**Product**
A keyed swing-handle rod lock for the sheet-steel doors of switchgear and network cabinets. One outside handle fastens the door at top, bottom and middle.

**Who needs it, and why**
Cabinet builders: tall doors held only in the middle bow and let dust in. Technicians open them daily.

**Goals**
- Opening needs the key; locking doesn't. The key comes out with the handle open or shut.
- The open handle stays where it is left.
- At least 200 key codes; two keys per lock.
- Two rods move in opposite directions by at least 13 mm, each against 150 N.
- The middle fastening draws the door in by at least 1.5 mm against 50 N from its seal.
- No more than 60 N at the handle.

**Abuse**
- Locked: 350 N outward at the handle's free end.
- 30 N m of twist on the handle, also with a rod or the middle fastening jammed.
- Neither may open the lock or break its drive.

**Limits**
- Closed, on the door's face: 180 x 40 mm, standing out 30 mm.
- Behind the door: 40 mm deep.
- Mass with keys: 0.8 kg.
- Dust and splashing water: IP54.

**Must fit**
- Cutout 150 x 25 mm, upright, in doors 1 to 3 mm thick.
- Flat rods 3 mm thick, edge-on to the door on the cutout's centre line, each held by two M5 screws 25 mm apart. Rods are cut, and their guides set, on site.
- Frame edge 25 mm to either side of that centre line.
- Customers' own locking tongues: 8 mm square hole, M5 screw.
- Replaceable with hand tools, door open.

**Business**
- 100,000 a year.
- Factory cost up to €9, keys included.
- We make cabinet hardware. Assembly is by hand, with screwdrivers and a small bench press.

The designer's answer:

**What the hand and the abuser ask**

The rods, the middle fastening and friction must all yield to 60 N. With about 100 mm of handle that allows 6 N m. The abuse cases are far heavier. A 350 N pull tries to lift the locked handle, and 30 N m twists it, either folded or against the end of its swing.

**A handle that folds into its base**

A fixed lever needs some 20 mm behind it for fingers. With a base and its own thickness, that passes the 30 mm limit. So the handle folds into a recess and springs out when released.

It hinges on a spindle 49.5 mm above the cutout's centre, with the key cylinder 52 mm below, so the lock holds it 101.5 mm from the hinge. It lifts 35 degrees and clears the base from 24. Lifted, its nose still reaches about 105 mm from the spindle.

A torsion spring on the hinge pin lifts it, with about 240 N mm folded and 105 at full lift. The handle's weight takes an estimated 92 there, so the margin is small.

**Through a slot 25 mm wide**

The drive is wider than the cutout. The base therefore enters from the front, and a gearbox and a lock cap screw to it from behind, clamping the door between them. The spigot is 149.5 x 24.5 mm.

Door thickness varies by 2 mm, so the gearbox slides along the spindle's 10 mm square. On a 3 mm door, 0.7 mm remains between gearbox and cam. Four identical M4 x 16 screws hold gearbox and cap, still with 9 mm or more of thread on that door.

**Two rods, opposite ways**

A crank disc would be cheap. For 13 mm of travel in a quarter turn it needs a 9.2 mm radius, and its pins then wander 2.7 mm sideways. The rods are bolted rigidly, so each would need another joint.

A pinion between two punched bars moves them straight, and in one layer, which saves depth. Eight teeth at 8 mm pitch give a radius of 8 x 8 / 2π = 10.2 mm, and a quarter turn moves each bar 16 mm. Backlash and play leave about 15.

The bars are 14 x 3 mm mild steel. The upper one steps in so that its rod runs on the centre line. The lower one must first pass the lock cap, 18.5 mm off centre. At 150 N it sees 150 x 18.5 / 21 mm³ = 132 MPa, against a yield of 235.

The gearbox halves are glass-filled polyamide. Zinc would weigh about five times as much and add about 90 g, roughly all the slack under the mass limit.

**The middle fastening**

A 3 mm steel cam sits on an 8 mm square, so customers' tongues fit too. It reaches 35 mm, 10 past the frame's edge. Its tip corners are bent back 2 mm to draw the door in. The fitter sets it to the left or right.

**Locking without the key**

If the key threw a bolt, it would be needed for locking as well. A sprung, bevelled pawl instead snaps 2 mm under the wall of the base's lock well when the handle is pushed home. A quarter turn of the key draws it back 3 mm.

Wafers suit the cost aim better than pin tumblers: five wafers and five springs replace ten pins and five springs, and their slots are cast. Four wafers in three depths give 81 codes; five give 243.

**Stops, and a handle that stays put**

Two wings on the spindle meet stops in the base after 90 degrees. At 30 N m each carries 30,000 / (2 x 9.8) = 1,530 N on about 8.6 mm², or 180 MPa. That rules out polyamide for the base; die-cast zinc, which yields at about 220, takes it. With the handle folded, the cylinder shell also bears on the well's wall, with 30,000 / 101.5 = 296 N, so the wafers carry none of the twist.

A wave washer presses the spindle back with 110 N. Two rubbing faces give 110 x 0.15 x 9.5 x 2 = 310 N mm of drag, against an estimated 140 from the open handle's weight.

**Keeping water out**

An EPDM gasket seals the cutout and an O-ring the spindle. The lock well is open to the front, so the cap closes it from the cabinet. The cap slides over a 2 mm O-ring in a 1.6 mm gap and seals alike on every door thickness. A shelf inside it turns water back out through the well. A dust cover, held by a sprung ball at each quarter turn, shields the keyway.

**Making 100,000 a year**

- Base, handle, cover, spindle, shell, plug and pawl are die-cast zinc. Only fits, grooves, cross holes and threads are cut afterwards. The shapes need draft and cored backs.
- Gearbox, cap and key heads are moulded, with even walls.
- Bars, cam, wafers and key blanks are stamped. One blank serves every key code.
- The pinion is sintered and hardened, so its teeth and square need no cutting.
- The hinge pin is cut from C45 bar; the springs are coiled; the gasket is die-cut.
- Screws, washers, clip, ball, O-rings and key ring are bought.

**Order of assembly**

Load springs, then wafers, into the plug; put pawl and plug into the shell. Fit cylinder, detent and cover to the handle. Put O-ring and lift spring on the spindle, and press in the hinge pin from one side. With the pawl held back, pass the spindle through the base and add wave washer, shim and clip. Fit gasket, cap seal and cap. Close the gearbox round pinion and thrown bars, screw it on, then add the cam.

**Check against the brief**

*Size and fit.* Met. The face is 162 x 34 mm, within 180 x 40, counting the handle's nose, which overhangs the base. It stands out 26 mm of the 30 allowed, and reaches 32 mm of 40 behind the door on the thinnest sheet. The lower bar clears the frame's edge by 5 mm. Cutout, rod and tongue interfaces are as given. A screwdriver and a spanner remove the lock.

*Mass.* Met, at about 0.7 kg against 0.8, before the clutch described below is added.

*Travel and effort.* Met: about 15 mm for the 13 asked. Rods 3.1 N m, drag 0.3 and cam 0.9 (50 N x 0.5 for ramp and friction x 35 mm) make 4.3 N m, or 43 N at 100 mm. That leaves 17 of the 60 N for friction in the gearbox.

*Drawing in.* Met, at 2 mm where 1.5 is needed.

*Keys and locking.* Met: 243 codes (at least 200 asked), two keys per lock, no key needed to lock, and the key, once turned back, comes out with the handle open or shut. The handle should stay put by the figures above; to be tested, since friction varies. So is the lift spring's small margin at full lift. The handle's weight, so far estimated, has to be worked out for both.

*Pull of 350 N.* At the nose, 132 mm from the hinge, it loads the pawl with 350 x 132 / 101.5 = 455 N, which presses on the well's wall with 36 MPa (455 / (1.8 x 7)). That is low, but the pawl also bends the shell's floor beneath it, only 1.8 mm thick. That stress has to be worked out, and the whole lock is to be pull-tested.

*Twist of 30 N m.* Against the lock and the stops, to be tested; I expect a lasting set in the eyes of the spindle's fork, so they need more metal or a stronger material. Against a jammed rod, missed: unguided, the lower bar bends at 235 x 21 / 18.5 = 267 N, or 2.7 N m. A 5 mm bar would reach only about 7 N m, so thickness alone is no cure. Before release, the spindle needs a clutch between its stops and the drive, slipping above the 4.3 N m of normal work and catching again only in step with the handle, which could otherwise go on locking over half-thrown rods. Both bars need thicker or stronger steel to outlast it. Slip torque, room, price and the 0.1 kg to spare have to be worked out together. Against a jammed cam, also missed: its 8 mm square shears at an estimated 20 N m. The trade's tongues fix that size, so the clutch must sit ahead of the cam too and slip well below 20 N m. The model doesn't have this clutch yet, and its bars are still 3 mm mild steel.

*IP54.* To be tested.

*Cost.* Not costed, so the €9 isn't shown: parts, hand assembly and the clutch have to be priced. Cast shapes, wafers, one key blank and four like screws serve it.

design.py (build123d, millimetres) builds the pieces and their assembly, and ends with product, the parts list, where each made piece names the folder of its shop programs. Part 1 of 2:

FILE: design.py
from math import acos, cos, degrees, pi, radians, sin, sqrt, tan

from build123d import *


# Base. Heights count from its back, which lies on the door; +x is up on the door.
LENGTH, WIDTH, HEIGHT, CORNER = 158, 34, 14, 5
BAND, FLANK = 4, 17  # upright foot of the base, and the slope above it
SPIGOT_L, SPIGOT_W, SPIGOT_H, SPIGOT_R = 149.5, 24.5, 2, 3.2  # enters the trade cutout 150 x 25, doors 1 to 3 thick
GASKET_T = 1.2  # the thinnest door squeezes it to 1
RECESS_R, FLOOR = 12.2, 2
PIVOT_X, TAIL_X = 49.5, -60  # centres of the recess's round ends
WELL_X, WELL_L, WELL_R, CATCH_Z = -45.5, 20, 9.3, -9
SEAT_X, SEAT_L, SEAT_W, SEAT_R, SEAT_Z = -48.9, 49, 21.8, 5, -5.2  # the cap's O-ring lies round the lock well
BEARING_D, BEARING_Z, COLLAR_Z = 15, -2.5, 4.6
FALL_X, FALL_R = 30, 450  # from here the face falls away toward the top end
BOX_SCREW, BOSS_D, BOSS_Z = 21, 8.4, -10
LOW_X, EAR_X = -69, -16
CAP_SCREWS = [(LOW_X, -14.5, -17.7), (EAR_X, BOSS_Z, -15)]  # x, end of the boss, seat of the head
WALL = 2

# Handle and dust cover
HANDLE_R, HANDLE_TOP, HANDLE_SLOPE = 11.5, 21.5, 11
NOSE_X, NOSE_Z, NOSE_RAMP = -72, 17.5, 9.5
SKIRT_R, HOLLOW_R, ROOF_Z, CHEEK, POCKET_L = 10.6, 8.7, 19.7, 6.2, 24
SKIRT_GAP, HEAD_PLAY = 0.4, 0.65  # over the recess's floor, and across the spindle's head
OVERTRAVEL = degrees(SKIRT_GAP / (PIVOT_X - TAIL_X + SKIRT_R))  # pushed home, the handle passes its catch until the skirt's tail lands
PIN_D, PIN_L, PIN_END, PIN_Z = 5, 21, -10, 14.5
LIFT, TURN, CLEAR_LIFT = 35, 90, 24  # from the last on, the lifted handle turns clear of the base
TORSION_R, TORSION_WIRE, TORSION_TURNS, TORSION_LEGS, TORSION_SPLAY = 3.7, 1.2, 3.5, (30, 8), (0.6, 2.6)
TORSION_FREE = 62  # degrees that the folded handle winds its spring up
TORSION_PITCH, TORSION_Z = TORSION_WIRE + 0.02, PIN_Z + TORSION_R - (TORSION_WIRE + PIN_D) / 2
COVER_X, COVER_L, COVER_R, COVER_Z, COVER_T = -21.5, 50, 9.7, 21.7, 3.3
STUD_D, STUD_Z = 6, 11.5  # the cover swings aside on a stud
BALL_D, BALL_AT, DIMPLE, DIMPLE_SLOPE = 4, 7, 0.9, 50
DETENT_D, DETENT_WIRE, DETENT_FREE, DETENT_L = 3.8, 0.6, 8.1, 6.3
BALL_Z = COVER_Z + DIMPLE - BALL_D / 2
DETENT_Z = BALL_Z - sqrt(BALL_D**2 - (DETENT_D - 2 * DETENT_WIRE) ** 2) / 2 - DETENT_L

# Spindle and cam
JOURNAL_D, JOURNAL_Z, JOURNAL_STOCK, LEAD_IN = BEARING_D - 0.08, -6.8, 0.3, 20
FLANGE_R, FLANGE_Z, WING_R, WING = 7.8, 7.4, 11.4, 50
HEAD_W, HEAD_R, HEAD_TOE, HEAD_FOOT, FORK_W, FORK_Z = 13.6, 5, 7, 9.8, 5.9, 10.5
HEAD_BROW = 1.8  # more metal ahead of the pin, where the handle's torque pulls on the fork's eyes
GLAND_D, GLAND_W, GLAND_Z, GLAND_CORD = 12.5, 2, -0.3, 1.5  # groove for the O-ring 12.5 x 1.5
WAVE_D, WAVE_T, WAVE_FREE, WAVE_GAP, SHIM_T = 21, 0.4, 1.1, 0.7, 0.5
CLIP_D, CLIP_T, CLIP_R = 12, 1.3, 11.5  # DIN 6799
CLIP_Z = BEARING_Z - WAVE_GAP - SHIM_T - CLIP_T
DRIVE_SQUARE, DRIVE_R, CAM_SQUARE, SQUARE_PLAY = 10, 2, 8, 0.1  # the 8 mm square takes trade cams
CAM_REACH, CAM_W, CAM_T, CAM_Z = 35, 17, 3, -28.7
CAM_NOSE, CAM_SWEEP, CAM_RAMP = 2, 17, 20  # the tip's corners are bent back to draw the door in

# Gearbox, bars and pinion
BOX_L, BOX_W, BOX_H, BOX_FLOOR = 54, 29, 10.5, 3.2  # case and lid each
PEG_X, PEG_Y, LID_X, LID_Y, LID_Z = 24.6, 6, 15.3, 5.8, 8.3  # pegs and screws of the lid
BAR_W, BAR_T, BAR_Y, BAR_TAIL, BAR_CORNER, BEND_R = 14, 3, 10.5, 23.5, 2, 3
BAR_Z = -SPIGOT_H - BOX_H
ROD_END, ROD_PITCH, ROD_SINK = 8, 25, 6.6  # two M5 holes for the rod
LOWER_TIP, LOWER_CRANKS = -203.5, [(-66.5, -18.5, 50), (-149, -BAR_T, 60)]  # from the spindle; a crank: start, new y, angle
UPPER_TIP, UPPER_CRANKS = 128.5, [(68, BAR_T, 35)]  # a 3 mm rod on the inner face runs on the centre line
WINDOW_L, WINDOW_W, WINDOW_R, WINDOW_X = 4.8, 5, 0.5, 29.5
TEETH, PITCH, TIP_R, ROOT_R, TOOTH_T, BACKLASH = 8, 8, 13, 8.6, 4.2, 0.3
HUB_R, HUB_FRONT, HUB_BACK = 7.9, 5.2, 10  # the long hub runs in the lid, as the spindle's second bearing
WINDOWS = [WINDOW_X - k * PITCH for k in range(5)]  # the plain tail stops the pinion just past the throw, which times the drive
PITCH_R = TEETH * PITCH / 2 / pi
STROKE = PITCH_R * radians(TURN)

# Cap behind the lock well
CAP_Z, CAP_ARCH, CAP_WALL, CAP_CORNER = -22.5, 3, 1.9, 3
RIM, RIM_END, RIM_T = 1.9, 3.1, 2.4
CORD, CAP_GAP, EAR_R, SHELF_X = 2, 1.6, 6.4, -63
CAP_L, CAP_W = (size + 2 * (CAP_GAP + CAP_WALL) for size in (SEAT_L, SEAT_W))

# Wafer cylinder, with a sprung pawl that slides across its foot
PLUG_X, PLUG_D, PLUG_TOP, PLUG_NOSE, PLUG_HEAD, PLUG_HEAD_T = -52, 12, 21.3, 11, 13.6, 0.8
SHANK_D, SHANK_Z, LUG_R, LUG, PEG_D = 7.8, -1.5, 5.2, 40, 3
SHELL_D, SHELL_W, SHELL_L, SHELL_MID, SHELL_FOOT = 17, 10, 33, 3.5, -17.9  # barrel and fixing lug
SHELL_TOP, BORE_Z = HANDLE_TOP - WALL, CATCH_Z + 1.2
CROSS_X, CROSS_Z, CROSS_SINK = PLUG_X + 17, 8.3, 9.8
PAWL_W, PAWL_T, PAWL_REACH, PAWL_TAIL, PAWL_TOP = 8, 6.5, 11, 2.6, CATCH_Z - 0.4
PAWL_LAND, PAWL_BEVEL, PAWL_DRAW, PAWL_ROOM, NOTCH = 1.2, 30, 3, 3.3, 1.9
RETURN_D, RETURN_WIRE, RETURN_FREE, RETURN_Y = 2.8, 0.35, 12.5, -4
RETURN_L, RETURN_Z = PAWL_TAIL + PAWL_ROOM - RETURN_Y, PAWL_TOP - PAWL_T + RETURN_D / 2
WAFER_T, WAFER_W, WAFER_R, WAFER_PITCH, THROW = 0.8, 5.2, 5.9, 3, 1.4
TAB_X, TAB_Y, TAB_W = -1.3, 4.5, 1.3
COIL_D, COIL_WIRE, COIL_FREE, COIL_Y, COIL_SEAT = 1.9, 0.2, 6.2, 3.65, 2.7
CODE_STEP, CODE = 0.7, [0, 1, 2, 1, 0]  # depths of the key's cuts from shoulder to tip; one code of many
WAFER_Z = [PLUG_TOP - WAFER_PITCH * (k + 1) for k in range(len(CODE))]
COIL_L = COIL_SEAT - TAB_X + THROW

# Keys
BLADE_L, BLADE_W, BLADE_T, NECK_W, NECK_L = 21, 6.2, 2, 9, 7
KEYWAY_X, GROOVE_R, GROOVE_DEPTH, GROOVE_START = 0.6, 1, 0.7, -3
BOW_L, BOW_W, BOW_T, EYE_X = 20.5, 21, 4, -23.5
RING_R, RING_WIRE = 8, 0.9

ON, CUT = (Align.CENTER, Align.CENTER, Align.MIN), Mode.SUBTRACT
PITCHES = {3: 0.5, 4: 0.7, 5: 0.8}
# Tapped holes: mouth, direction, thread, depth of thread
UP, ACROSS = (0, 0, 1), (0, -1, 0)
BOSSES = [*[(x, z) for x, z, _ in CAP_SCREWS], *[(PIVOT_X + s * BOX_SCREW, BOSS_Z) for s in (-1, 1)]]
BASE_TAPS = [((x, 0, z), UP, 4, 13.3 if x == LOW_X else 15.5) for x, z in BOSSES]
SPINDLE_TAP = ((0, 0, CAM_Z + 0.3), UP, 5, 11.5)
COVER_TAP = ((0, 0, STUD_Z - COVER_Z), UP, 3, 6.2)
SHELL_TAP = ((CROSS_X - PLUG_X, SHELL_W / 2, CROSS_Z), ACROSS, 4, SHELL_W + 2)


def drafted(z0, z1, angle, mode=Mode.ADD, radius=0, plane=Plane.XY):
    """Extrudes the last sketch from height z0 to z1, narrowing by the draft angle, with a radius round its far end."""
    for prism in extrude(amount=abs(z1 - z0), dir=UP, taper=angle, mode=Mode.PRIVATE).solids():
        if radius:
            prism = prism.fillet(radius, prism.edges().group_by(Axis.Z)[-1])
        add(plane * Pos(Z=z0) * (prism if z1 > z0 else prism.mirror(Plane.XY)), mode=mode)


def post(x, d, z0, z1, angle=1.5, mode=Mode.ADD, y=0):
    """A drafted round boss or cored hole, d across at z0."""
    with Locations(Plane((x, y, z0), z_dir=(0, 0, z1 - z0))):
        Cone(d / 2, d / 2 - abs(z1 - z0) * tan(radians(angle)), abs(z1 - z0), align=ON, mode=mode)


def bore(at, along, d, depth):
    """A drilled hole, with the drill's point."""
    with Locations(Plane(at, z_dir=along)):
        Cylinder(d / 2, depth, align=ON, mode=Mode.SUBTRACT)
        with Locations((0, 0, depth)):
            Cone(d / 2, 0, 0.3 * d, align=ON, mode=Mode.SUBTRACT)


def tap(at, along, d, depth):
    """A tapped hole, drilled two pitches deeper than its thread."""
    bore(at, along, d - PITCHES[d], depth + 2 * PITCHES[d])
    with Locations(Plane(at, z_dir=along)):
        Cylinder(d / 2, depth, align=ON, mode=Mode.SUBTRACT)


def polar(r, angle):
    return r * cos(radians(angle)), r * sin(radians(angle))


def sector(r0, r1, a0, a1):
    with BuildSketch(mode=Mode.PRIVATE) as sketch:
        Polygon((0, 0), *[polar(3 * r1, a) for a in (a0, (a0 + a1) / 2, a1)], align=None)
        Circle(r1, mode=Mode.INTERSECT)
        Circle(r0, mode=CUT)
    return sketch.sketch


def oblong(x0, x1, r):
    with BuildSketch(mode=Mode.PRIVATE) as sketch:
        with Locations(((x0 + x1) / 2, 0)):
            SlotCenterToCenter(abs(x1 - x0), 2 * r)
    return sketch.sketch


def cylinder_section(play=0):
    with BuildSketch(mode=Mode.PRIVATE) as sketch:
        add(oblong(0, SHELL_L - (SHELL_D + SHELL_W) / 2, SHELL_W / 2 + play))
        Circle(SHELL_D / 2 + play)
        fillet(sketch.vertices().filter_by_position(Axis.X, 1, SHELL_D / 2).filter_by(lambda v: abs(v.Y) > 1), 1)
    return sketch.sketch


def seat_plan(grow=0):
    with BuildSketch(mode=Mode.PRIVATE) as sketch:
        with Locations((SEAT_X, 0)):
            RectangleRounded(SEAT_L + 2 * grow, SEAT_W + 2 * grow, SEAT_R + grow)
    return sketch.sketch


def lifted(depth, angle):
    """The plane of the handle that lies level, so far under the hinge pin, when the handle is lifted by the angle."""
    return Plane(Location((PIVOT_X, 0, PIN_Z), (0, -angle, 0))).offset(-depth)


def make_base(drilled=True):
    with BuildPart() as base:
        with BuildSketch():
            RectangleRounded(LENGTH, WIDTH, CORNER)
        extrude(amount=BAND, taper=2)
        extrude(base.faces().sort_by(Axis.Z)[-1], HEIGHT - BAND, taper=FLANK)
        fillet(base.edges().filter_by_position(Axis.Z, BAND - 0.1, BAND + 0.1), 4.5)
        with BuildSketch(Plane.XZ):
            with BuildLine():
                fall = JernArc((FALL_X, HEIGHT), (1, 0), FALL_R, -6.5)
                Polyline(fall @ 1, (LENGTH, HEIGHT + 1), (FALL_X, HEIGHT + 1), fall @ 0)
            make_face()
        extrude(amount=WIDTH, both=True, mode=CUT)
        top = [f for f in base.faces() if f.normal_at().Z > 0.9]
        fillet([e for f in top for e in f.edges() if abs(e.center().X - FALL_X) > 1], 0.8)
        with BuildSketch():  # a groove cores out the thick flanks
            RectangleRounded(LENGTH - 3.6, WIDTH - 3.6, CORNER - 1)
        drafted(0, 6, 2, CUT, 0.4)
        with BuildSketch():
            RectangleRounded(LENGTH - 7.2, WIDTH - 7.2, CORNER - 2)
        drafted(6, 0, 2)
        with BuildSketch():  # spigot
            RectangleRounded(SPIGOT_L, SPIGOT_W, SPIGOT_R)
            with Locations((6, 0)):
                RectangleRounded(30, SPIGOT_W - 2 * WALL, 2, mode=CUT)
        extrude(amount=-SPIGOT_H)
        for grow, z0, z1 in ((CAP_GAP - 0.3, -SPIGOT_H, SEAT_Z), (0, SEAT_Z, CATCH_Z)):  # lock well, with a shoulder for the O-ring
            with BuildSketch():
                add(seat_plan(grow))
            drafted(z0, z1, 1)
        for x, z in BOSSES:
            post(x, BOSS_D, -SPIGOT_H, z, 1)
        post(PIVOT_X + BOX_SCREW, 3.1, BOSS_Z, 8, 1.2, CUT)
        with BuildSketch():
            add(oblong(TAIL_X, PIVOT_X, RECESS_R))
        drafted(HEIGHT, FLOOR, 3, CUT, 0.6)
        with BuildSketch():  # the pawl catches under the well's wall
            add(oblong(WELL_X - WELL_L / 2, WELL_X + WELL_L / 2, WELL_R))
        drafted(FLOOR, CATCH_Z, 1.5, CUT)
        post(EAR_X, 11, FLOOR, FLOOR + 2, 3)
        post(PIVOT_X, 2 * RECESS_R + 0.4, FLOOR, COLLAR_Z, 3)  # the spindle's bearing
        post(PIVOT_X, WAVE_D + 0.4, -SPIGOT_H, BEARING_Z, 3)
        with BuildSketch():  # two stops for the spindle's wings
            with Locations((PIVOT_X, 0)):
                for start in (TURN + WING / 2, TURN + WING / 2 + 180):
                    add(sector(FLANGE_R + 0.3, RECESS_R - 0.1, start, start + 180 - TURN - WING))
        drafted(COLLAR_Z, FLANGE_Z - 0.2, 1)
        post(PIVOT_X, BEARING_D + 0.8, COLLAR_Z, COLLAR_Z - 1.2, LEAD_IN + 5, CUT)
        post(PIVOT_X, BEARING_D - 0.4, COLLAR_Z, BEARING_Z, 1.5, CUT)
        with BuildSketch():  # cored out
            with Locations((PIVOT_X + BOX_SCREW - 2.4, 0)):
                RectangleRounded(10, SPIGOT_W - 2 * WALL, 1.5)
            add(oblong(PIVOT_X + BOX_SCREW, LENGTH, BOSS_D / 2 + 0.1), mode=CUT)
        drafted(-SPIGOT_H, HEIGHT - 4.5, 2, CUT, 0.5)
        for s in (-1, 1):
            post(LOW_X + 1, 4.4, CATCH_Z, FLOOR - 1.5, 2, CUT, s * 6.8)
            post(TAIL_X - 14.6, 2.6, 0, HEIGHT - 3.5, 1.5, CUT, s * 12.4)
            post(PIVOT_X + 9, 3.4, -SPIGOT_H, COLLAR_Z - WALL, 2, CUT, s * 9)
        if drilled:
            bore((PIVOT_X, 0, BEARING_Z), UP, BEARING_D, COLLAR_Z - BEARING_Z)
            for hole in BASE_TAPS:
                tap(*hole)
    return base.part


def make_gasket():
    with BuildPart() as gasket:
        with BuildSketch():
            add(rounded(GASKET_OUTLINE))
            add(rounded(GASKET_HOLE), mode=CUT)
        extrude(amount=GASKET_T)
    return gasket.part


def pin_core():  # the pin's hole is blind, with a flat floor
    with BuildPart(mode=Mode.PRIVATE) as core:
        with Locations((PIVOT_X, PIN_END, PIN_Z)):
            Cylinder(PIN_D / 2 - 0.03, 2 * WIDTH, rotation=(-90, 0, 0), align=ON)
    return core.part


def make_handle(drilled=True):
    with BuildPart() as handle:
        with BuildSketch():
            add(oblong(NOSE_X, PIVOT_X, HANDLE_R))
        drafted(HEIGHT, HANDLE_TOP, HANDLE_SLOPE)
        fillet(handle.edges().group_by(Axis.Z)[-1], 0.8)
        with BuildSketch(Plane.XZ):  # room for a fingertip under the nose
            Polygon((-LENGTH, HEIGHT), (NOSE_X + NOSE_RAMP, HEIGHT), (NOSE_X, NOSE_Z), (-LENGTH, NOSE_Z), align=None)
        extrude(amount=WIDTH, both=True, mode=CUT)
        with BuildPart():  # the skirt stands just off the floor, and rises toward the hinge to clear the base's rim
            with BuildSketch():
                add(oblong(TAIL_X, PIVOT_X, SKIRT_R))
            drafted(NOSE_Z, FLOOR + SKIRT_GAP, 1.5)
            split(bisect_by=lifted(PIN_Z - HEIGHT - 0.2, CLEAR_LIFT))
        with BuildPart():  # the knuckle turns inside the recess
            post(PIVOT_X, 2 * HANDLE_R, HEIGHT, PIN_Z - CHEEK, 15)
            split(bisect_by=lifted(PIN_Z - FLANGE_Z - 0.3, LIFT))
        with BuildSketch():  # hollow back
            with Locations((COVER_X - 4, 0)):
                RectangleRounded(PIVOT_X - POCKET_L - COVER_X + 6, 2 * HOLLOW_R, 2, align=(Align.MIN, Align.CENTER))
        drafted(FLOOR, ROOF_Z, 1.5, CUT, 0.6)
        with BuildSketch():
            add(oblong(COVER_X - 6, COVER_X + BALL_AT - 1.5, 5.2))
        drafted(ROOF_Z, STUD_Z + 0.1, 2)
        with BuildPart(mode=CUT):  # pocket for the spindle's head; behind it the heel stops the lift
            with BuildSketch():
                with Locations((PIVOT_X, 0)):
                    Rectangle(2 * POCKET_L, HEAD_W + HEAD_PLAY)
            drafted(FLOOR, ROOF_Z, 1, radius=0.3)
            with BuildSketch(Plane.XZ):
                heel_x = PIVOT_X + (HEAD_R + 0.3 + (PIN_Z - HEIGHT) * sin(radians(LIFT))) / cos(radians(LIFT))
                Polygon((heel_x, HEIGHT), (LENGTH, HEIGHT), (LENGTH, HEIGHT + 10), (heel_x - 10 * tan(radians(LIFT)), HEIGHT + 10), align=None)
            extrude(amount=WIDTH, both=True, mode=CUT)
        with BuildSketch():
            with Locations((PLUG_X, 0)):
                add(cylinder_section(0.4))
        drafted(FLOOR, SHELL_TOP, 1.5, CUT)
        with BuildSketch():  # room for the cover's washer
            add(oblong(CROSS_X, COVER_X, SHELL_W / 2 + 0.4))
        drafted(FLOOR, STUD_Z + 0.1, 1.5, CUT)
        with BuildSketch():  # cored out
            with Locations((PLUG_X - SHELL_D / 2 - 5, 0)):
                RectangleRounded(6, 10.5, 2.9)
        drafted(FLOOR, ROOF_Z, 2, CUT, 0.6)
        with Locations(Plane((PLUG_X, 0, SHELL_TOP), z_dir=(0, 0, -1))):  # the roof keeps the plug in its shell
            CounterBoreHole(PLUG_NOSE / 2 + 0.35, PLUG_HEAD / 2 + 0.45, PLUG_HEAD_T + 0.1, WALL)
        post(COVER_X, STUD_D + 0.4, HANDLE_TOP, STUD_Z, 1, CUT)
        post(COVER_X + BALL_AT, BALL_D + 0.3, HANDLE_TOP, DETENT_Z, 1, CUT)
        add(pin_core(), mode=CUT)
        if drilled:
            with Locations(Plane((CROSS_X, SKIRT_R, CROSS_Z), z_dir=(0, 1, 0))):
                CounterSinkHole(2.25, CROSS_SINK / 2, 2 * SKIRT_R, 90)
    return handle.part


def make_cover(drilled=True):
    with BuildPart() as cover:
        with BuildSketch():
            add(oblong(-COVER_L, 0, COVER_R))
        extrude(amount=COVER_T, taper=4)
        fillet(cover.edges().group_by(Axis.Z)[-1], 1.4)
        with BuildSketch():  # cored out
            add(oblong(-COVER_L, -17, COVER_R - WALL))
        drafted(0, COVER_T - WALL, 5, CUT, 0.5)
        post(0, STUD_D + 0.1, 0, STUD_Z - COVER_Z, 1)
        mouth = (BALL_D / 2 / cos(radians(DIMPLE_SLOPE)) + BALL_Z - COVER_Z) / tan(radians(DIMPLE_SLOPE))
        for x, y in (polar(BALL_AT, angle) for angle in range(0, 360, 90)):  # the ball drops in at each quarter turn
            post(x, 2 * mouth, 0, DIMPLE + 0.1, 90 - DIMPLE_SLOPE, CUT, y)
        if drilled:
            tap(*COVER_TAP)
    return cover.part


def make_spindle(machined=True):
    stock = 0 if machined else JOURNAL_STOCK
    with BuildPart() as spindle:
        with BuildSketch(Plane.XZ):  # forked head; the handle's heel lands on the slope behind it
            with Locations((-HEAD_BROW / 2, PIN_Z)):
                SlotCenterToCenter(HEAD_BROW, 2 * HEAD_R)
            Polygon((-HEAD_TOE, FLANGE_Z), (HEAD_R + 0.2, FLANGE_Z), (0, PIN_Z), align=None)
            make_hull()
            run = (PIN_Z - FLANGE_Z - (PIN_Z - HEIGHT) / cos(radians(LIFT))) / tan(radians(LIFT))
            Polygon((0, FLANGE_Z), (run, FLANGE_Z), (0, FLANGE_Z + run * tan(radians(LIFT))), align=None)
        extrude(amount=HEAD_W, both=True)
        with BuildSketch():
            Circle(HEAD_FOOT)
            Rectangle(WIDTH, HEAD_W, mode=Mode.INTERSECT)
        drafted(FLANGE_Z, HANDLE_TOP, 1, Mode.INTERSECT)
        with BuildSketch():
            Rectangle(WIDTH, FORK_W + 0.3)
        drafted(ROOF_Z, FORK_Z, 1, CUT, 0.4)
        with BuildSketch():  # two wings meet the base's stops
            Circle(FLANGE_R)
            for middle in (0, 180):
                add(sector(1, WING_R, middle - WING / 2, middle + WING / 2))
        drafted(FLANGE_Z, COLLAR_Z - stock, 1)
        for side, radius, z0, z1 in ((DRIVE_SQUARE, DRIVE_R, JOURNAL_Z, CAM_Z + CAM_T), (CAM_SQUARE, 1, CAM_Z + CAM_T, CAM_Z + 0.3)):
            with BuildSketch():
                RectangleRounded(side, side, radius)
            drafted(z0, z1, 0.5)
        if machined:
            with BuildSketch(Plane.XZ):
                with Locations((0, JOURNAL_Z)):
                    Rectangle(JOURNAL_D / 2, COLLAR_Z - JOURNAL_Z, align=Align.MIN)
                with Locations(Location((JOURNAL_D / 2, JOURNAL_Z + 1), -LEAD_IN)):
                    Rectangle(1, 2, align=(Align.MIN, Align.MAX), mode=CUT)
                for d, z, wide in ((GLAND_D, GLAND_Z, GLAND_W), (CLIP_D, CLIP_Z, CLIP_T + 0.05)):
                    with Locations((d / 2, z)):
                        Rectangle(2, wide, align=Align.MIN, mode=CUT)
            revolve(axis=Axis.Z)
            bore((0, HEAD_W, PIN_Z), ACROSS, PIN_D + 0.1, 2 * HEAD_W)
            tap(*SPINDLE_TAP)
        else:
            post(0, 2 * FLANGE_R - 0.12, COLLAR_Z, JOURNAL_Z, 0.55)
        post(0, 5, FORK_Z, BAR_Z + 0.5, 1.5, CUT)  # cored out
    return spindle.part

def lift_wire():
    """Centre line of the lift spring as the folded handle holds it: long leg, coil, short leg."""
    turns = TORSION_TURNS - sum(TORSION_SPLAY) / 360
    with BuildLine(mode=Mode.PRIVATE) as wire:
        coil = Helix(TORSION_PITCH, turns * TORSION_PITCH, TORSION_R, (0, 0, -turns * TORSION_PITCH / 2))
        Line(coil @ 0 - Vector(0, TORSION_LEGS[0]), coil @ 0)
        Line(coil @ 1, coil @ 1 + Vector(polar(TORSION_LEGS[1], 360 * turns + 90)))
    return wire.wire()


def make_lift_spring():
    with BuildPart() as spring:
        path = lift_wire()
        with BuildSketch(Plane(path @ 0, z_dir=path % 0)):
            Circle(TORSION_WIRE / 2)
        sweep(path=path, is_frenet=True)
    return spring.part


def make_hinge_pin():  # knurled at its outer end
    with BuildPart() as pin:
        Cylinder(PIN_D / 2, PIN_L, align=ON)
        fillet(pin.edges().filter_by(GeomType.CIRCLE), 0.3)
    return pin.part


def make_pinion():
    def flank(r):  # half the tooth's angle: an involute for a window's square edge, drawn as one arc
        pressure = acos(min(PITCH_R / r, 1))
        return degrees((WINDOW_L - BACKLASH) / 2 / PITCH_R - tan(pressure) + pressure)

    with BuildPart() as pinion:
        with BuildSketch(mode=Mode.PRIVATE) as tooth:
            with BuildLine():
                face = ThreePointArc(*[polar(r, flank(r)) for r in (PITCH_R + 0.45, TIP_R - 1.2, TIP_R)])
                Polyline(face @ 0, polar(PITCH_R - 0.5, flank(PITCH_R) - 1.7), polar(HUB_R, flank(PITCH_R) - 0.7), (HUB_R - 1, 0))
                Line(face @ 1, ((face @ 1).X, 0))
                mirror(about=Plane.XZ)
            make_face()
        with BuildSketch() as wheel:
            Circle(ROOT_R)
            with PolarLocations(0, TEETH, degrees(-WINDOWS[-1] / PITCH_R)):
                add(tooth.sketch)
            fillet(wheel.vertices().filter_by(lambda v: abs(Vector(v).length - ROOT_R) < 0.01), 0.5)
        extrude(amount=TOOTH_T / 2, both=True)
        with Locations((0, 0, -HUB_BACK)):
            Cylinder(HUB_R, HUB_BACK + HUB_FRONT, align=ON)
        with BuildSketch():
            RectangleRounded(DRIVE_SQUARE + SQUARE_PLAY, DRIVE_SQUARE + SQUARE_PLAY, DRIVE_R - 0.1)
        extrude(amount=HUB_BACK, both=True, mode=CUT)
    return pinion.part


def gearbox_half(pocket):
    """What case and lid have in common; the joint lies at z = 0."""
    with BuildPart(mode=Mode.PRIVATE) as half:
        with BuildSketch():
            RectangleRounded(BOX_L, BOX_W, 1)
        drafted(0, BOX_H, 1)
        with BuildSketch():  # channels for the bars, and room for the hub
            with GridLocations(1, 2 * BAR_Y, 1, 2):
                Rectangle(BOX_L + 2, BAR_T + 0.5)
            Rectangle(7, 2 * BAR_Y)
        drafted(0, BOX_H - BOX_FLOOR, 1, CUT)
        with BuildSketch():  # cored out
            with GridLocations(22.6, 1, 2, 1):
                RectangleRounded(3, 13.6, 1)
        drafted(0, pocket, 1, CUT)
        post(0, 2 * HUB_R + 0.4, 0, BOX_H, 0.6, CUT)
        Cylinder(TIP_R + 0.3, TOOTH_T / 2 + 0.2, align=ON, mode=CUT)
        for s in (-1, 1):  # a socket for the base's boss or the screw's head
            post(s * BOX_SCREW, BOSS_D + 0.4, BOX_H, BOSS_Z - BAR_Z, 1, CUT)
            post(s * BOX_SCREW, 4.5, BOSS_Z - BAR_Z, 0, 1, CUT)
    return half.part


def clip_room():  # for the spindle's clip
    with BuildPart(mode=Mode.PRIVATE) as room:
        post(0, 2 * CLIP_R + 0.7, BOX_H, CLIP_Z - BAR_Z - 0.5, 1)
    return room.part


def make_gearbox_case():
    with BuildPart() as case:
        add(gearbox_half(HUB_FRONT))
        add(clip_room(), mode=CUT)
        for s in (-1, 1):  # holes for the lid's screws and pegs
            post(s * LID_X, 1.95, 0, BOX_H, 0.6, CUT, s * LID_Y)
            post(s * PEG_X, 2.1, 0, 4, 2, CUT, -s * PEG_Y)
            post(s * LID_X, 2.6, 0, BOX_H - BOX_FLOOR, 1, CUT, -s * LID_Y)
    return case.part


def make_gearbox_lid():
    with BuildPart() as lid:
        add(gearbox_half(BOX_H - BOX_FLOOR))
        for s in (-1, 1):  # two screws keep the gearbox shut when it is off the door
            post(s * LID_X, 4.7, BOX_H, LID_Z, 1, CUT, -s * LID_Y)
            post(s * LID_X, 2.6, LID_Z, 0, 1, CUT, -s * LID_Y)
            post(s * PEG_X, 2, 0, -2, 2, y=s * PEG_Y)
            post(s * LID_X, 2.6, 0, BOX_H - BOX_FLOOR, 1, CUT, s * LID_Y)
    return lid.part


def bar_path(tip, cranks):
    """Corners of a bar's centre line, from its tail in the gearbox to its tip."""
    way = 1 if tip > 0 else -1
    path = [(-way * BAR_TAIL, way * BAR_Y)]
    for x, y, angle in cranks:
        path += [(x, path[-1][1]), (x + way * abs(y - path[-1][1]) / tan(radians(angle)), y)]
    return path + [(tip, path[-1][1])]


def rod_holes(tip):
    way = 1 if tip > 0 else -1
    return [(tip - way * (ROD_END + k * ROD_PITCH), way * BAR_T - BAR_T / 2, 0) for k in (0, 1)]


def bar(tip, cranks):
    way = 1 if tip > 0 else -1
    with BuildPart() as strip:
        with BuildSketch():
            with BuildLine():
                FilletPolyline(bar_path(tip, cranks), radius=BEND_R + BAR_T / 2)
            trace(line_width=BAR_T)
        extrude(amount=BAR_W / 2, both=True)
        ends = strip.edges().filter_by(Axis.Y).group_by(Axis.X)
        fillet(ends[0] + ends[-1], BAR_CORNER)
        with BuildSketch(Plane.XZ):
            with Locations([(way * x, 0) for x in WINDOWS]):
                RectangleRounded(WINDOW_L, WINDOW_W, WINDOW_R)
        extrude(amount=WIDTH, both=True, mode=CUT)
        with Locations([Plane(at, z_dir=ACROSS) for at in rod_holes(tip)]):
            CounterSinkHole(2.5, ROD_SINK / 2, BAR_T, 90)
    return strip.part


def make_lower_bar():
    return bar(LOWER_TIP, LOWER_CRANKS)


def make_upper_bar():
    return bar(UPPER_TIP, UPPER_CRANKS)


CAM_OUTLINE = [(-CAM_REACH, -CAM_W / 2, 3), (CAM_W / 2, -CAM_W / 2, 7), (CAM_W / 2, CAM_W / 2, 7), (-CAM_REACH, CAM_W / 2, 3)]


def box_corners(x, y, length, width, radius):
    return [(x + i * length / 2, y + j * width / 2, radius) for i, j in ((-1, -1), (1, -1), (1, 1), (-1, 1))]


def rounded(corners):
    """A face from corners (x, y, radius)."""
    with BuildSketch(mode=Mode.PRIVATE) as sketch:
        Polygon(*[c[:2] for c in corners], align=None)
        for x, y, radius in corners:
            if radius:
                fillet(sketch.vertices().sort_by_distance((x, y))[0], radius)
    return sketch.sketch


CAM_HOLE = box_corners(0, 0, CAM_SQUARE + SQUARE_PLAY, CAM_SQUARE + SQUARE_PLAY, 0.8)
GASKET_OUTLINE = box_corners(0, 0, LENGTH, WIDTH, CORNER)
GASKET_HOLE = box_corners(0, 0, SPIGOT_L + 0.3, SPIGOT_W + 0.3, SPIGOT_R)


def cam_former(z):
    """All that lies under the cam's back (z = 0) or its face (z = CAM_T)."""
    with BuildPart(mode=Mode.PRIVATE) as former:
        with Locations((-CAM_REACH - 3, 0, z)):
            Box(CAM_REACH + CAM_W, 2 * CAM_W, CAM_W + z, align=(Align.MIN, Align.CENTER, Align.MAX))
        for s in (-1, 1):
            ramp = Plane(Pos(-CAM_REACH, s * CAM_NOSE) * Rot(Z=s * CAM_SWEEP) * Rot(X=-s * CAM_RAMP))
            split(bisect_by=ramp.offset(z), keep=Keep.BOTTOM)
        fillet(former.edges().group_by(Axis.Z)[-1].sort_by(SortBy.LENGTH)[-2:], BEND_R + z)
    return former.part


def make_cam():  # packed lengthwise, where it locks nothing; the fitter sets it left or right on the square
    with BuildPart() as cam:
        with BuildSketch():
            add(rounded(CAM_OUTLINE))
            add(rounded(CAM_HOLE), mode=CUT)
        extrude(amount=2 * CAM_T, both=True)
        add(cam_former(CAM_T), mode=Mode.INTERSECT)
        add(cam_former(0), mode=CUT)
    return cam.part


def cap_body(plan, inset=0):
    with BuildPart(mode=Mode.PRIVATE) as body:
        with BuildSketch():
            add(plan)
        drafted(-SPIGOT_H, CAP_Z, 1)
        arch = (CAP_W**2 / 4 + CAP_ARCH**2) / 2 / CAP_ARCH
        with Locations((0, 0, CAP_Z + arch)):
            Cylinder(arch - inset - 0.05, 2 * LENGTH, rotation=(0, 90, 0), mode=Mode.INTERSECT)
    return body.part


def make_cap():  # its rim bears on the door; its bore slides over the O-ring as far as the door's thickness lets it
    start, end = SEAT_X - CAP_L / 2, SEAT_X + CAP_L / 2
    with BuildPart() as cap:
        with BuildSketch(mode=Mode.PRIVATE) as plan:
            add([seat_plan(CAP_GAP + CAP_WALL), oblong(SEAT_X, EAR_X, EAR_R)])
            add(rounded(box_corners(start + CAP_L / 4, 0, CAP_L / 2, CAP_W, CAP_CORNER)))
        add(cap_body(plan.sketch))
        with BuildSketch(Plane.XY.offset(-SPIGOT_H)):  # the rim runs on past the ear's screw
            add(rounded(box_corners(SEAT_X - RIM_END / 2, 0, CAP_L + RIM_END, CAP_W + 2 * RIM, CAP_CORNER)))
            add(rounded(box_corners(end, 0, 2 * (EAR_X + EAR_R + 1 - end), CAP_W, CAP_CORNER)))
        extrude(amount=-RIM_T)
        with BuildPart(mode=CUT):
            add(cap_body(seat_plan(CAP_GAP), CAP_WALL))
            with BuildSketch():  # a shelf fills the lower end, so that water runs out by the well
                with Locations((SHELF_X, 0)):
                    Rectangle(CAP_L, WIDTH, align=(Align.MAX, Align.CENTER))
            drafted(CAP_Z, CATCH_Z - 0.3, 1, CUT)
        with BuildSketch():  # lead-in for the O-ring
            add(seat_plan(CAP_GAP + 0.45))
        drafted(-SPIGOT_H, -SPIGOT_H - 1.5, LEAD_IN, CUT)
        with BuildSketch():  # cored out
            with Locations([(LOW_X - 0.8, s * 9.2) for s in (-1, 1)]):
                RectangleRounded(9.6, 5.4, 1.2)
        drafted(CAP_Z, CATCH_Z - 0.3 - CAP_WALL, 1, CUT, 0.5)
        for (x, boss, head), mouth in zip(CAP_SCREWS, (CATCH_Z, -SPIGOT_H)):
            post(x, BOSS_D + 0.4, mouth, boss, 1, CUT)
            post(x, 9.4, CAP_Z, head, 1, CUT)
            post(x, 4.5, head, boss, 1, CUT)
    return cap.part


def make_cap_seal():  # stretched round the lock well; it seals against the cap's bore
    with BuildPart() as seal:
        path = seat_plan(CAP_GAP / 2).wire()
        with BuildSketch(Plane(path @ 0, z_dir=path % 0)):
            Circle(CORD / 2)
        sweep(path=path)
    return seal.part


def pawl_tunnel():
    with BuildPart(mode=Mode.PRIVATE) as tunnel:
        with BuildSketch():
            with Locations((0, PAWL_TOP - PAWL_T / 2)):
                RectangleRounded(PAWL_W + 0.45, PAWL_T + 0.45, 0.3)
        drafted(SHELL_D / 2, -PAWL_TAIL - PAWL_ROOM, 0.5, plane=Plane.XZ)
    return tunnel.part


def make_shell(machined=True):
    with BuildPart() as shell:
        with BuildSketch():
            add(cylinder_section())
        drafted(SHELL_MID, SHELL_TOP, 1)
        post(0, SHELL_D, SHELL_MID, SHELL_FOOT, 1)
        post(0, PLUG_D - 0.4, SHELL_TOP, BORE_Z, 0.7, CUT)
        with BuildSketch():  # a rib stops the plug's lug
            add(sector(SHANK_D / 2 + 0.2, PLUG_D / 2, TURN + LUG / 2, 360 - LUG / 2))
        drafted(BORE_Z, BORE_Z + 3, 1)
        post(0, SHANK_D + 0.2, BORE_Z, PAWL_TOP, 1, CUT)
        add(pawl_tunnel(), mode=CUT)
        with BuildSketch():  # grooves for the wafers
            Circle(WAFER_R + THROW + 0.15)
            Rectangle(SHELL_D, WAFER_W + 0.5, mode=Mode.INTERSECT)
        drafted(SHELL_TOP, SHELL_MID + 1, 0.5, CUT)
        post(11, 4.8, SHELL_TOP, SHELL_MID + WALL, 1.5, CUT)  # cored out round the screw's web
        with BuildSketch():
            add(oblong(17.7, SHELL_L - (SHELL_D + SHELL_W) / 2, SHELL_W / 2 - WALL))
        drafted(SHELL_TOP, CROSS_Z + 3.2, 2, CUT, 0.6)
        if machined:
            bore((0, 0, SHELL_TOP), (0, 0, -1), PLUG_D + 0.1, SHELL_TOP - SHANK_Z + 1)
            tap(*SHELL_TAP)
    return shell.part


def keyway():  # it guides the whole blade, whose back the wafers' springs lay against it
    middle, wide = KEYWAY_X + 0.1, BLADE_W + 0.4
    with BuildPart(mode=Mode.PRIVATE) as hole:
        with BuildSketch():
            with Locations((middle, 0)):
                Rectangle(wide, BLADE_T + 0.4)
            with Locations((0, BLADE_T / 2 - GROOVE_DEPTH + GROOVE_R)):  # the ward runs in the key's groove
                Circle(GROOVE_R - 0.25, mode=CUT)
        drafted(PLUG_TOP, PLUG_TOP - BLADE_L - 0.3, 0.3)
        with BuildSketch(Plane.YZ.offset(middle)):  # a funnel leads the key in
            with Locations((0, PLUG_TOP)):
                Trapezoid(BLADE_T + 2.2, 1.2, 45, rotation=180, align=(Align.CENTER, Align.MIN))
        extrude(amount=wide / 2, both=True)
    return hole.part


def spring_pockets():
    with BuildPart(mode=Mode.PRIVATE) as pockets:
        with BuildSketch():
            with Locations([(COIL_Y, z) for z in WAFER_Z]):
                Circle(COIL_D / 2 + 0.2)
        drafted(-PLUG_D / 2, COIL_SEAT, 0.6, plane=Plane.YZ)
    return pockets.part


def make_plug():
    with BuildPart() as plug:
        for d, z0, z1 in ((PLUG_D, SHANK_Z, SHELL_TOP), (PLUG_HEAD, SHELL_TOP, SHELL_TOP + PLUG_HEAD_T), (PLUG_NOSE, SHELL_TOP, PLUG_TOP)):
            with Locations((0, 0, z0)):
                Cylinder(d / 2, z1 - z0, align=ON)
        chamfer(plug.edges().sort_by(Axis.Z)[-1], 0.3)
        post(0, SHANK_D, SHANK_Z, PAWL_TOP + 0.3, 1)
        with BuildSketch():  # stop lug
            add(sector(1, LUG_R, -LUG / 2, LUG / 2))
        drafted(SHANK_Z, BORE_Z + 0.3, 1)
        post(PAWL_DRAW / 2, PEG_D, PAWL_TOP + 0.3, PAWL_TOP - NOTCH + 0.2, 1, y=-PAWL_DRAW / 2)  # a quarter turn of this peg draws the pawl
        add([keyway(), spring_pockets()], mode=CUT)
        for side in (-1, 1):
            with BuildSketch():
                with Locations([(0, z) for z in WAFER_Z]):
                    Rectangle(WAFER_W + 0.35, WAFER_T + 0.4)
            drafted(side * PLUG_D / 2, 0, 1, CUT, plane=Plane.YZ)
    return plug.part


def wafer_outline():
    crown, side = WAFER_R / cos(radians(22)), WAFER_W / 2
    end = crown - side * tan(radians(22))
    return [(crown, 0, WAFER_R), (end, side, 0.15), (TAB_X, side, 0.1), (TAB_X, TAB_Y, 0.2), (TAB_X - TAB_W, TAB_Y, 0.4),
            (TAB_X - TAB_W, side, 0.4), (-end, side, 0.15), (-crown, 0, WAFER_R), (-end, -side, 0.15), (end, -side, 0.15)]


def wafer_window(code):
    return box_corners(KEYWAY_X - 0.15 - code * CODE_STEP, 0, BLADE_W + 0.3, BLADE_T + 0.6, 0.3)


def wafer(code):
    with BuildPart() as plate:
        with BuildSketch():
            add(rounded(wafer_outline()))
            add(rounded(wafer_window(code)), mode=CUT)
        extrude(amount=WAFER_T / 2, both=True)
    return plate.part


def make_wafer_a():
    return wafer(0)


def make_wafer_b():
    return wafer(1)


def make_wafer_c():
    return wafer(2)


def pawl_notch():  # for the plug's peg; long enough to let the pawl go back without the key
    with BuildPart(mode=Mode.PRIVATE) as notch:
        with BuildSketch():
            with Locations((0, (PEG_D - PAWL_DRAW) / 2)):
                Rectangle(2 * PAWL_W, PEG_D + PAWL_ROOM + 0.1, align=(Align.CENTER, Align.MAX))
        drafted(PAWL_TOP, PAWL_TOP - NOTCH, 1)
    return notch.part


def make_pawl():
    with BuildPart() as pawl:
        with BuildSketch():
            with Locations((0, -PAWL_REACH)):
                RectangleRounded(PAWL_W, PAWL_REACH + PAWL_TAIL, 0.8, align=(Align.CENTER, Align.MIN))
        drafted(PAWL_TOP, PAWL_TOP - PAWL_T, 1)
        split(bisect_by=Plane(Location((0, -PAWL_REACH, PAWL_TOP - PAWL_LAND), (PAWL_BEVEL - 90, 0, 0))))  # the well's mouth pushes it back
        add(pawl_notch(), mode=CUT)
        with BuildSketch():  # trough for the spring
            with Locations((0, RETURN_Y)):
                Rectangle(RETURN_D + 0.4, RETURN_L, align=(Align.CENTER, Align.MIN))
        drafted(PAWL_TOP - PAWL_T, RETURN_Z + RETURN_D / 2 + 0.2, 1, CUT, 0.4)
    return pawl.part


def bitting():
    """Corners of the key's cuts, from shoulder to tip."""
    cuts = [(WAFER_PITCH * (k + 1) + land, code * CODE_STEP - BLADE_W / 2) for k, code in enumerate(CODE) for land in (-0.5, 0.5)]
    return [(0.5, -BLADE_W / 2), *cuts, (BLADE_L - 4, -BLADE_W / 2)]


def blank_outline():
    back, neck, tang = BLADE_W / 2, NECK_W / 2, EYE_X + 3.5
    return [(0, -neck, 0.5), (0, -back, 0.3), (BLADE_L - 3.5, -back, 2), (BLADE_L, 0, 1.5), (BLADE_L, 1.6, 0.5),
            (BLADE_L - 2.5, back, 2), (0, back, 0.3), (0, neck, 0.5), (-NECK_L - 3, neck, 1), (-NECK_L - 4, 8, 1.5),
            (tang, 8, 1.5), (tang, -8, 1.5), (-NECK_L - 4, -8, 1.5), (-NECK_L - 3, -neck, 1)]


def make_key_blade():
    with BuildPart() as blade:
        with BuildSketch():
            add(rounded(blank_outline()))
            Polygon(*bitting()[::-1], (WAFER_PITCH, -NECK_W), align=None, mode=CUT)
        extrude(amount=BLADE_T / 2, both=True)
        with Locations((GROOVE_START, KEYWAY_X, BLADE_T / 2 - GROOVE_DEPTH + GROOVE_R)):
            Sphere(GROOVE_R, mode=CUT)
            Cylinder(GROOVE_R, 2 * BLADE_L, rotation=(0, 90, 0), align=ON, mode=CUT)
    return blade.part


def make_key_head():
    with BuildPart() as head:
        with BuildSketch() as outline:
            with BuildLine():
                front = ThreePointArc((-NECK_L - 3, -BOW_W / 2), (-NECK_L, 0), (-NECK_L - 3, BOW_W / 2))
                end = ThreePointArc((-NECK_L - BOW_L + 1, BOW_W / 2), (-NECK_L - BOW_L, 0), (-NECK_L - BOW_L + 1, -BOW_W / 2))
                Line(front @ 1, end @ 0)
                Line(end @ 1, front @ 0)
            make_face()
            fillet(outline.vertices(), 2.5)
            with Locations((EYE_X, 0)):
                RectangleRounded(3.4, 6.5, 1, mode=CUT)
        extrude(amount=BOW_T / 2, both=True)
        fillet([e for f in head.faces().filter_by(Plane.XY) for e in f.outer_wire().edges()], 0.9)
        add(make_key_blade(), mode=CUT)
    return head.part


def make_key_ring():
    with BuildPart() as ring:
        with BuildLine():
            coil = Helix(RING_WIRE + 0.02, 1.9 * RING_WIRE, RING_R, (0, 0, -RING_WIRE))
        with BuildSketch(Plane(coil @ 0, z_dir=coil % 0)):
            Circle(RING_WIRE / 2)
        sweep(is_frenet=True)
    return ring.part


def ring(outer, inner, height):
    """A washer, or a coil spring at its fitted length."""
    with BuildPart() as part:
        Cylinder(outer / 2, height, align=ON)
        Hole(inner / 2)
    return part.part


def make_wafer_spring():
    return ring(COIL_D, COIL_D - 2 * COIL_WIRE, COIL_L)


def make_detent_spring():
    return ring(DETENT_D, DETENT_D - 2 * DETENT_WIRE, DETENT_L)


def make_pawl_spring():
    return ring(RETURN_D, RETURN_D - 2 * RETURN_WIRE, RETURN_L)


def make_wave_washer():  # three waves, at its free height
    wave = (WAVE_FREE - WAVE_T) / 2
    rims = [Edge.make_spline([(*polar(d / 2, a), wave * cos(radians(3 * a))) for a in range(0, 360, 10)], periodic=True)
            for d in (BEARING_D + 0.3, WAVE_D)]
    with BuildPart() as washer:
        extrude(Face.make_surface_from_curves(*rims), WAVE_T, dir=UP)
    return washer.part


def make_clip():
    with BuildPart() as clip:
        with BuildSketch():
            Circle(CLIP_R)
            Circle(CLIP_D / 2, mode=CUT)
            Rectangle(10.3, 12, align=(Align.CENTER, Align.MIN), mode=CUT)
        extrude(amount=CLIP_T)
    return clip.part


def screw(d, length, head):
    with BuildPart() as part:
        with Locations((0, 0, -length)):
            Cylinder(d / 2, length, align=ON)
        if head == "hex":
            with BuildSketch():
                RegularPolygon(0.8 * d, 6, major_radius=False)
            extrude(amount=0.7 * d)
        elif head == "pan":
            Cylinder(d if d > 3 else 0.94 * d, 0.78 * d, align=ON)
            fillet(part.edges().sort_by(Axis.Z)[-1], 0.35 * d)
        else:
            with Locations((0, 0, -2.5)):
                Cone(d / 2, d / 2 + 2.5, 2.5, align=ON)
    return part.part

if __name__ == "__main__":
    WASHER_T, CAM_WASHER_T, LOCK_WASHER_T = 0.8, 1.2, 0.5
    CAM_SCREW_Z = CAM_Z - CAM_WASHER_T - LOCK_WASHER_T
    Z0 = 3.5 - CAM_SCREW_Z

    def at(x=0, y=0, z=0, turn=(0, 0, 0)):
        return Location((x, y, Z0 + z), turn)

    def spot(x=0, y=0, z=0):
        return [x, y, Z0 + z]

    DOWN, SIDE = (180, 0, 0), (-90, 0, 0)
    KEYS = [Pos(-6.9, -69.4, 2.9) * Rot(Z=-170.5) * Rot(Y=5.3) * Rot(X=3.3),
            Pos(-1.2, -46, 5.3) * Rot(Z=127.8) * Rot(Y=11.8) * Rot(X=1.8)]
    RING = Pos(19.9, -58.2, 8.4) * Rot(Z=49) * Rot(X=80.5)
    wafers = [make_wafer_a(), make_wafer_b(), make_wafer_c()]
    coil, blade, head = make_wafer_spring(), make_key_blade(), make_key_head()
    long_screw, lid_screw = screw(4, 16, "pan"), screw(2.2, 16, "pan")
    on_pin = at(PIVOT_X, 0, TORSION_Z, SIDE) * Rot(Z=TORSION_SPLAY[0] - 90)
    long_tip, short_tip = (list((on_pin * lift_wire()) @ end) for end in (0, 1))
    seats = [[at(PLUG_X - THROW, 0, z) for z, c in zip(WAFER_Z, CODE) if c == code] for code in range(3)]
    assembly = Compound(children=[
        at() * make_base(),  # Base-1
        at(z=-GASKET_T) * make_gasket(),  # Gasket-1
        at() * make_handle(),  # Handle-1
        at(COVER_X, 0, COVER_Z) * make_cover(),  # Dust cover-1
        at(COVER_X, 0, STUD_Z, DOWN) * ring(9, 3.2, WASHER_T),  # Cover washer-1
        at(COVER_X, 0, STUD_Z - WASHER_T, DOWN) * screw(3, 6, "pan"),  # Cover screw-1
        at(COVER_X + BALL_AT, 0, DETENT_Z) * make_detent_spring(),  # Detent spring-1
        at(COVER_X + BALL_AT, 0, BALL_Z) * Sphere(BALL_D / 2),  # Detent ball-1
        at(PIVOT_X) * make_spindle(),  # Spindle-1
        at(PIVOT_X, PIN_END, PIN_Z, SIDE) * make_hinge_pin(),  # Hinge pin-1
        on_pin * make_lift_spring(),  # Lift spring-1
        at(PIVOT_X, 0, GLAND_Z + GLAND_W / 2) * Torus((GLAND_D + GLAND_CORD) / 2, GLAND_CORD / 2),  # O-ring-1
        at(PIVOT_X, 0, BEARING_Z - (WAVE_GAP + WAVE_T) / 2) * make_wave_washer(),  # Wave washer-1
        at(PIVOT_X, 0, CLIP_Z + CLIP_T) * ring(WAVE_D, BEARING_D + 0.1, SHIM_T),  # Shim-1
        at(PIVOT_X, 0, CLIP_Z) * make_clip(),  # Clip-1
        at(PIVOT_X, 0, BAR_Z) * make_gearbox_case(),  # Gearbox case-1
        at(PIVOT_X, 0, BAR_Z, DOWN) * make_gearbox_lid(),  # Gearbox lid-1
        *[at(PIVOT_X + s * LID_X, s * LID_Y, BAR_Z - LID_Z, DOWN) * lid_screw for s in (-1, 1)],  # Lid screw
        at(PIVOT_X, 0, BAR_Z) * make_pinion(),  # Pinion-1
        at(PIVOT_X, 0, BAR_Z) * make_upper_bar(),  # Upper bar-1
        at(PIVOT_X, 0, BAR_Z) * make_lower_bar(),  # Lower bar-1
        *[at(PIVOT_X + s * BOX_SCREW, 0, 2 * BAR_Z - BOSS_Z, DOWN) * long_screw for s in (-1, 1)],  # Gearbox screw
        at(PIVOT_X, 0, CAM_Z) * make_cam(),  # Cam-1
        at(PIVOT_X, 0, CAM_Z, DOWN) * ring(15, 5.3, CAM_WASHER_T),  # Cam washer-1
        at(PIVOT_X, 0, CAM_Z - CAM_WASHER_T, DOWN) * ring(10, 5.3, LOCK_WASHER_T),  # Lock washer-1
        at(PIVOT_X, 0, CAM_SCREW_Z, DOWN) * screw(5, 12, "hex"),  # Cam screw-1
        at() * make_cap(),  # Lock cap-1
        at(z=SEAT_Z - CORD / 2) * make_cap_seal(),  # Cap seal-1
        at(LOW_X, 0, CAP_SCREWS[0][2], DOWN) * ring(9, 4.3, WASHER_T),  # Sealing washer-1
        *[at(x, 0, z - washer, DOWN) * long_screw for (x, _, z), washer in zip(CAP_SCREWS, (WASHER_T, 0))],  # Cap screw
        at(PLUG_X) * make_shell(),  # Cylinder shell-1
        at(CROSS_X, SKIRT_R - (CROSS_SINK - 9) / 2, CROSS_Z, SIDE) * screw(4, 20, "countersunk"),  # Shell screw-1
        at(PLUG_X) * make_plug(),  # Plug-1
        *[seat * wafers[0] for seat in seats[0]],  # Wafer A
        *[seat * wafers[1] for seat in seats[1]],  # Wafer B
        *[seat * wafers[2] for seat in seats[2]],  # Wafer C
        *[at(PLUG_X + COIL_SEAT, COIL_Y, z, (0, -90, 0)) * coil for z in WAFER_Z],  # Wafer spring
        at(PLUG_X) * make_pawl(),  # Pawl-1
        at(PLUG_X, RETURN_Y, RETURN_Z, SIDE) * make_pawl_spring(),  # Pawl spring-1
        *[place * blade for place in KEYS],  # Key blade
        *[place * head for place in KEYS],  # Key head
        RING * make_key_ring(),  # Key ring-1
    ])

    BLACK = "black paint"
    WAFERS = [f"Wafer {'ABC'[c]}-{CODE[:k + 1].count(c)}" for k, c in enumerate(CODE)]
    COILS = [f"Wafer spring-{k + 1}" for k in range(len(CODE))]
    KEY_IN = {f"wafer {k + 1}": THROW for k in range(len(CODE))}
    BACK, FRONT = [0, 0, -1], [0, 0, 1]

    def put(way, travel, *copies):
        return {"put": list(copies), "from": way, "travel": travel}

    product = {
        "name": "Swing handle rod lock",
        "yearly": 100000,
        "pieces": {
            "Base": {"folder": "base", "material": "zinc", "finish": BLACK},
            "Gasket": {"folder": "gasket", "material": "rubber EPDM", "finish": "black rubber"},
            "Handle": {"folder": "handle", "material": "zinc", "finish": BLACK},
            "Dust cover": {"folder": "cover", "material": "zinc", "finish": BLACK},
            "Spindle": {"folder": "spindle", "material": "zinc", "finish": "nickel"},
            "Hinge pin": {"folder": "hinge_pin", "material": "steel C45", "finish": "zinc steel"},
            "Lift spring": {"folder": "lift_spring", "material": "spring steel", "finish": "zinc steel"},
            "Gearbox case": {"folder": "gearbox_case", "material": "PA6-GF30", "finish": "black plastic"},
            "Gearbox lid": {"folder": "gearbox_lid", "material": "PA6-GF30", "finish": "black plastic"},
            "Pinion": {"folder": "pinion", "material": "sintered steel", "finish": "blackened steel"},
            "Upper bar": {"folder": "upper_bar", "material": "mild steel S235", "finish": "zinc steel"},
            "Lower bar": {"folder": "lower_bar", "material": "mild steel S235", "finish": "zinc steel"},
            "Cam": {"folder": "cam", "material": "mild steel S235", "finish": "zinc steel"},
            "Lock cap": {"folder": "cap", "material": "PA6-GF30", "finish": "black plastic"},
            "Cylinder shell": {"folder": "shell", "material": "zinc", "finish": "zinc"},
            "Plug": {"folder": "plug", "material": "zinc", "finish": "chrome"},
            **{f"Wafer {c}": {"folder": f"wafer_{c.lower()}", "material": "brass C260", "finish": "brass"} for c in "ABC"},
            "Wafer spring": {"folder": "wafer_spring", "material": "stainless steel 304", "finish": "stainless steel"},
            "Detent spring": {"folder": "detent_spring", "material": "stainless steel 304", "finish": "stainless steel"},
            "Pawl spring": {"folder": "pawl_spring", "material": "stainless steel 304", "finish": "stainless steel"},
            "Pawl": {"folder": "pawl", "material": "zinc", "finish": "nickel"},
            "Key blade": {"folder": "key_blade", "material": "brass C260", "finish": "nickel"},
            "Key head": {"folder": "key_head", "material": "ABS", "finish": "black plastic"},
            "Key ring": {"bought": "split key ring 17 mm", "material": "spring steel", "finish": "nickel"},
            "Cap seal": {"bought": "O-ring 41 x 2", "material": "rubber NBR", "finish": "black rubber"},
            "O-ring": {"bought": "ORING 12.5x1.5"},
            "Wave washer": {"bought": "wave washer 15.3 x 21 x 0.4, 110 N at 0.7", "material": "spring steel", "finish": "blackened steel", "flexible": True},
            "Shim": {"bought": "shim washer DIN 988 15 x 21 x 0.5", "material": "steel", "finish": "zinc steel"},
            "Clip": {"bought": "DIN6799 12"},
            "Detent ball": {"bought": "BALL 4", "material": "stainless steel 420"},
            "Cover washer": {"bought": "washer ISO 7093 3.2 x 9 x 0.8", "material": "steel", "finish": "zinc steel"},
            "Cam washer": {"bought": "washer ISO 7093 5.3 x 15 x 1.2", "material": "steel", "finish": "zinc steel"},
            "Lock washer": {"bought": "DIN137 M5"},
            "Sealing washer": {"bought": "NYLON M4"},
            "Cover screw": {"bought": "ISO7045 M3x6 A2 with locking patch", "finish": "stainless steel"},
            "Shell screw": {"bought": "ISO10642 M4x20 A2 with locking patch", "finish": "stainless steel"},
            **{name: {"bought": "ISO7045 M4x16 A2 with locking and sealing patch", "finish": "stainless steel"} for name in ("Cap screw", "Gearbox screw")},
            "Lid screw": {"bought": "TAPPING 2.2x16"},
            "Cam screw": {"bought": "ISO4017 M5x12 with locking patch"},
        },
        "bodies": {
            "frame": ["Base-1"],
            "spindle": ["Spindle-1", "O-ring-1", "Shim-1", "Clip-1", "Pinion-1", "Cam-1", "Cam washer-1", "Lock washer-1", "Cam screw-1"],
            "handle": ["Handle-1", "Hinge pin-1", "Cylinder shell-1", "Shell screw-1"],
            "cover": ["Dust cover-1", "Cover washer-1", "Cover screw-1"],
            "ball": ["Detent ball-1"],
            "plug": ["Plug-1"],
            "pawl": ["Pawl-1"],
            **{name: [copy] for name, copy in zip(KEY_IN, WAFERS)},
            "upper bar": ["Upper bar-1"],
            "lower bar": ["Lower bar-1"],
        },
        "joins": [["Hinge pin-1", "Handle-1", "press"], ["Cap seal-1", "Base-1", "press"],
                  *[[f"Key head-{k}", f"Key blade-{k}", "overmould"] for k in (1, 2)],
                  *[["Key ring-1", f"Key head-{k}", "linked"] for k in (1, 2)]],
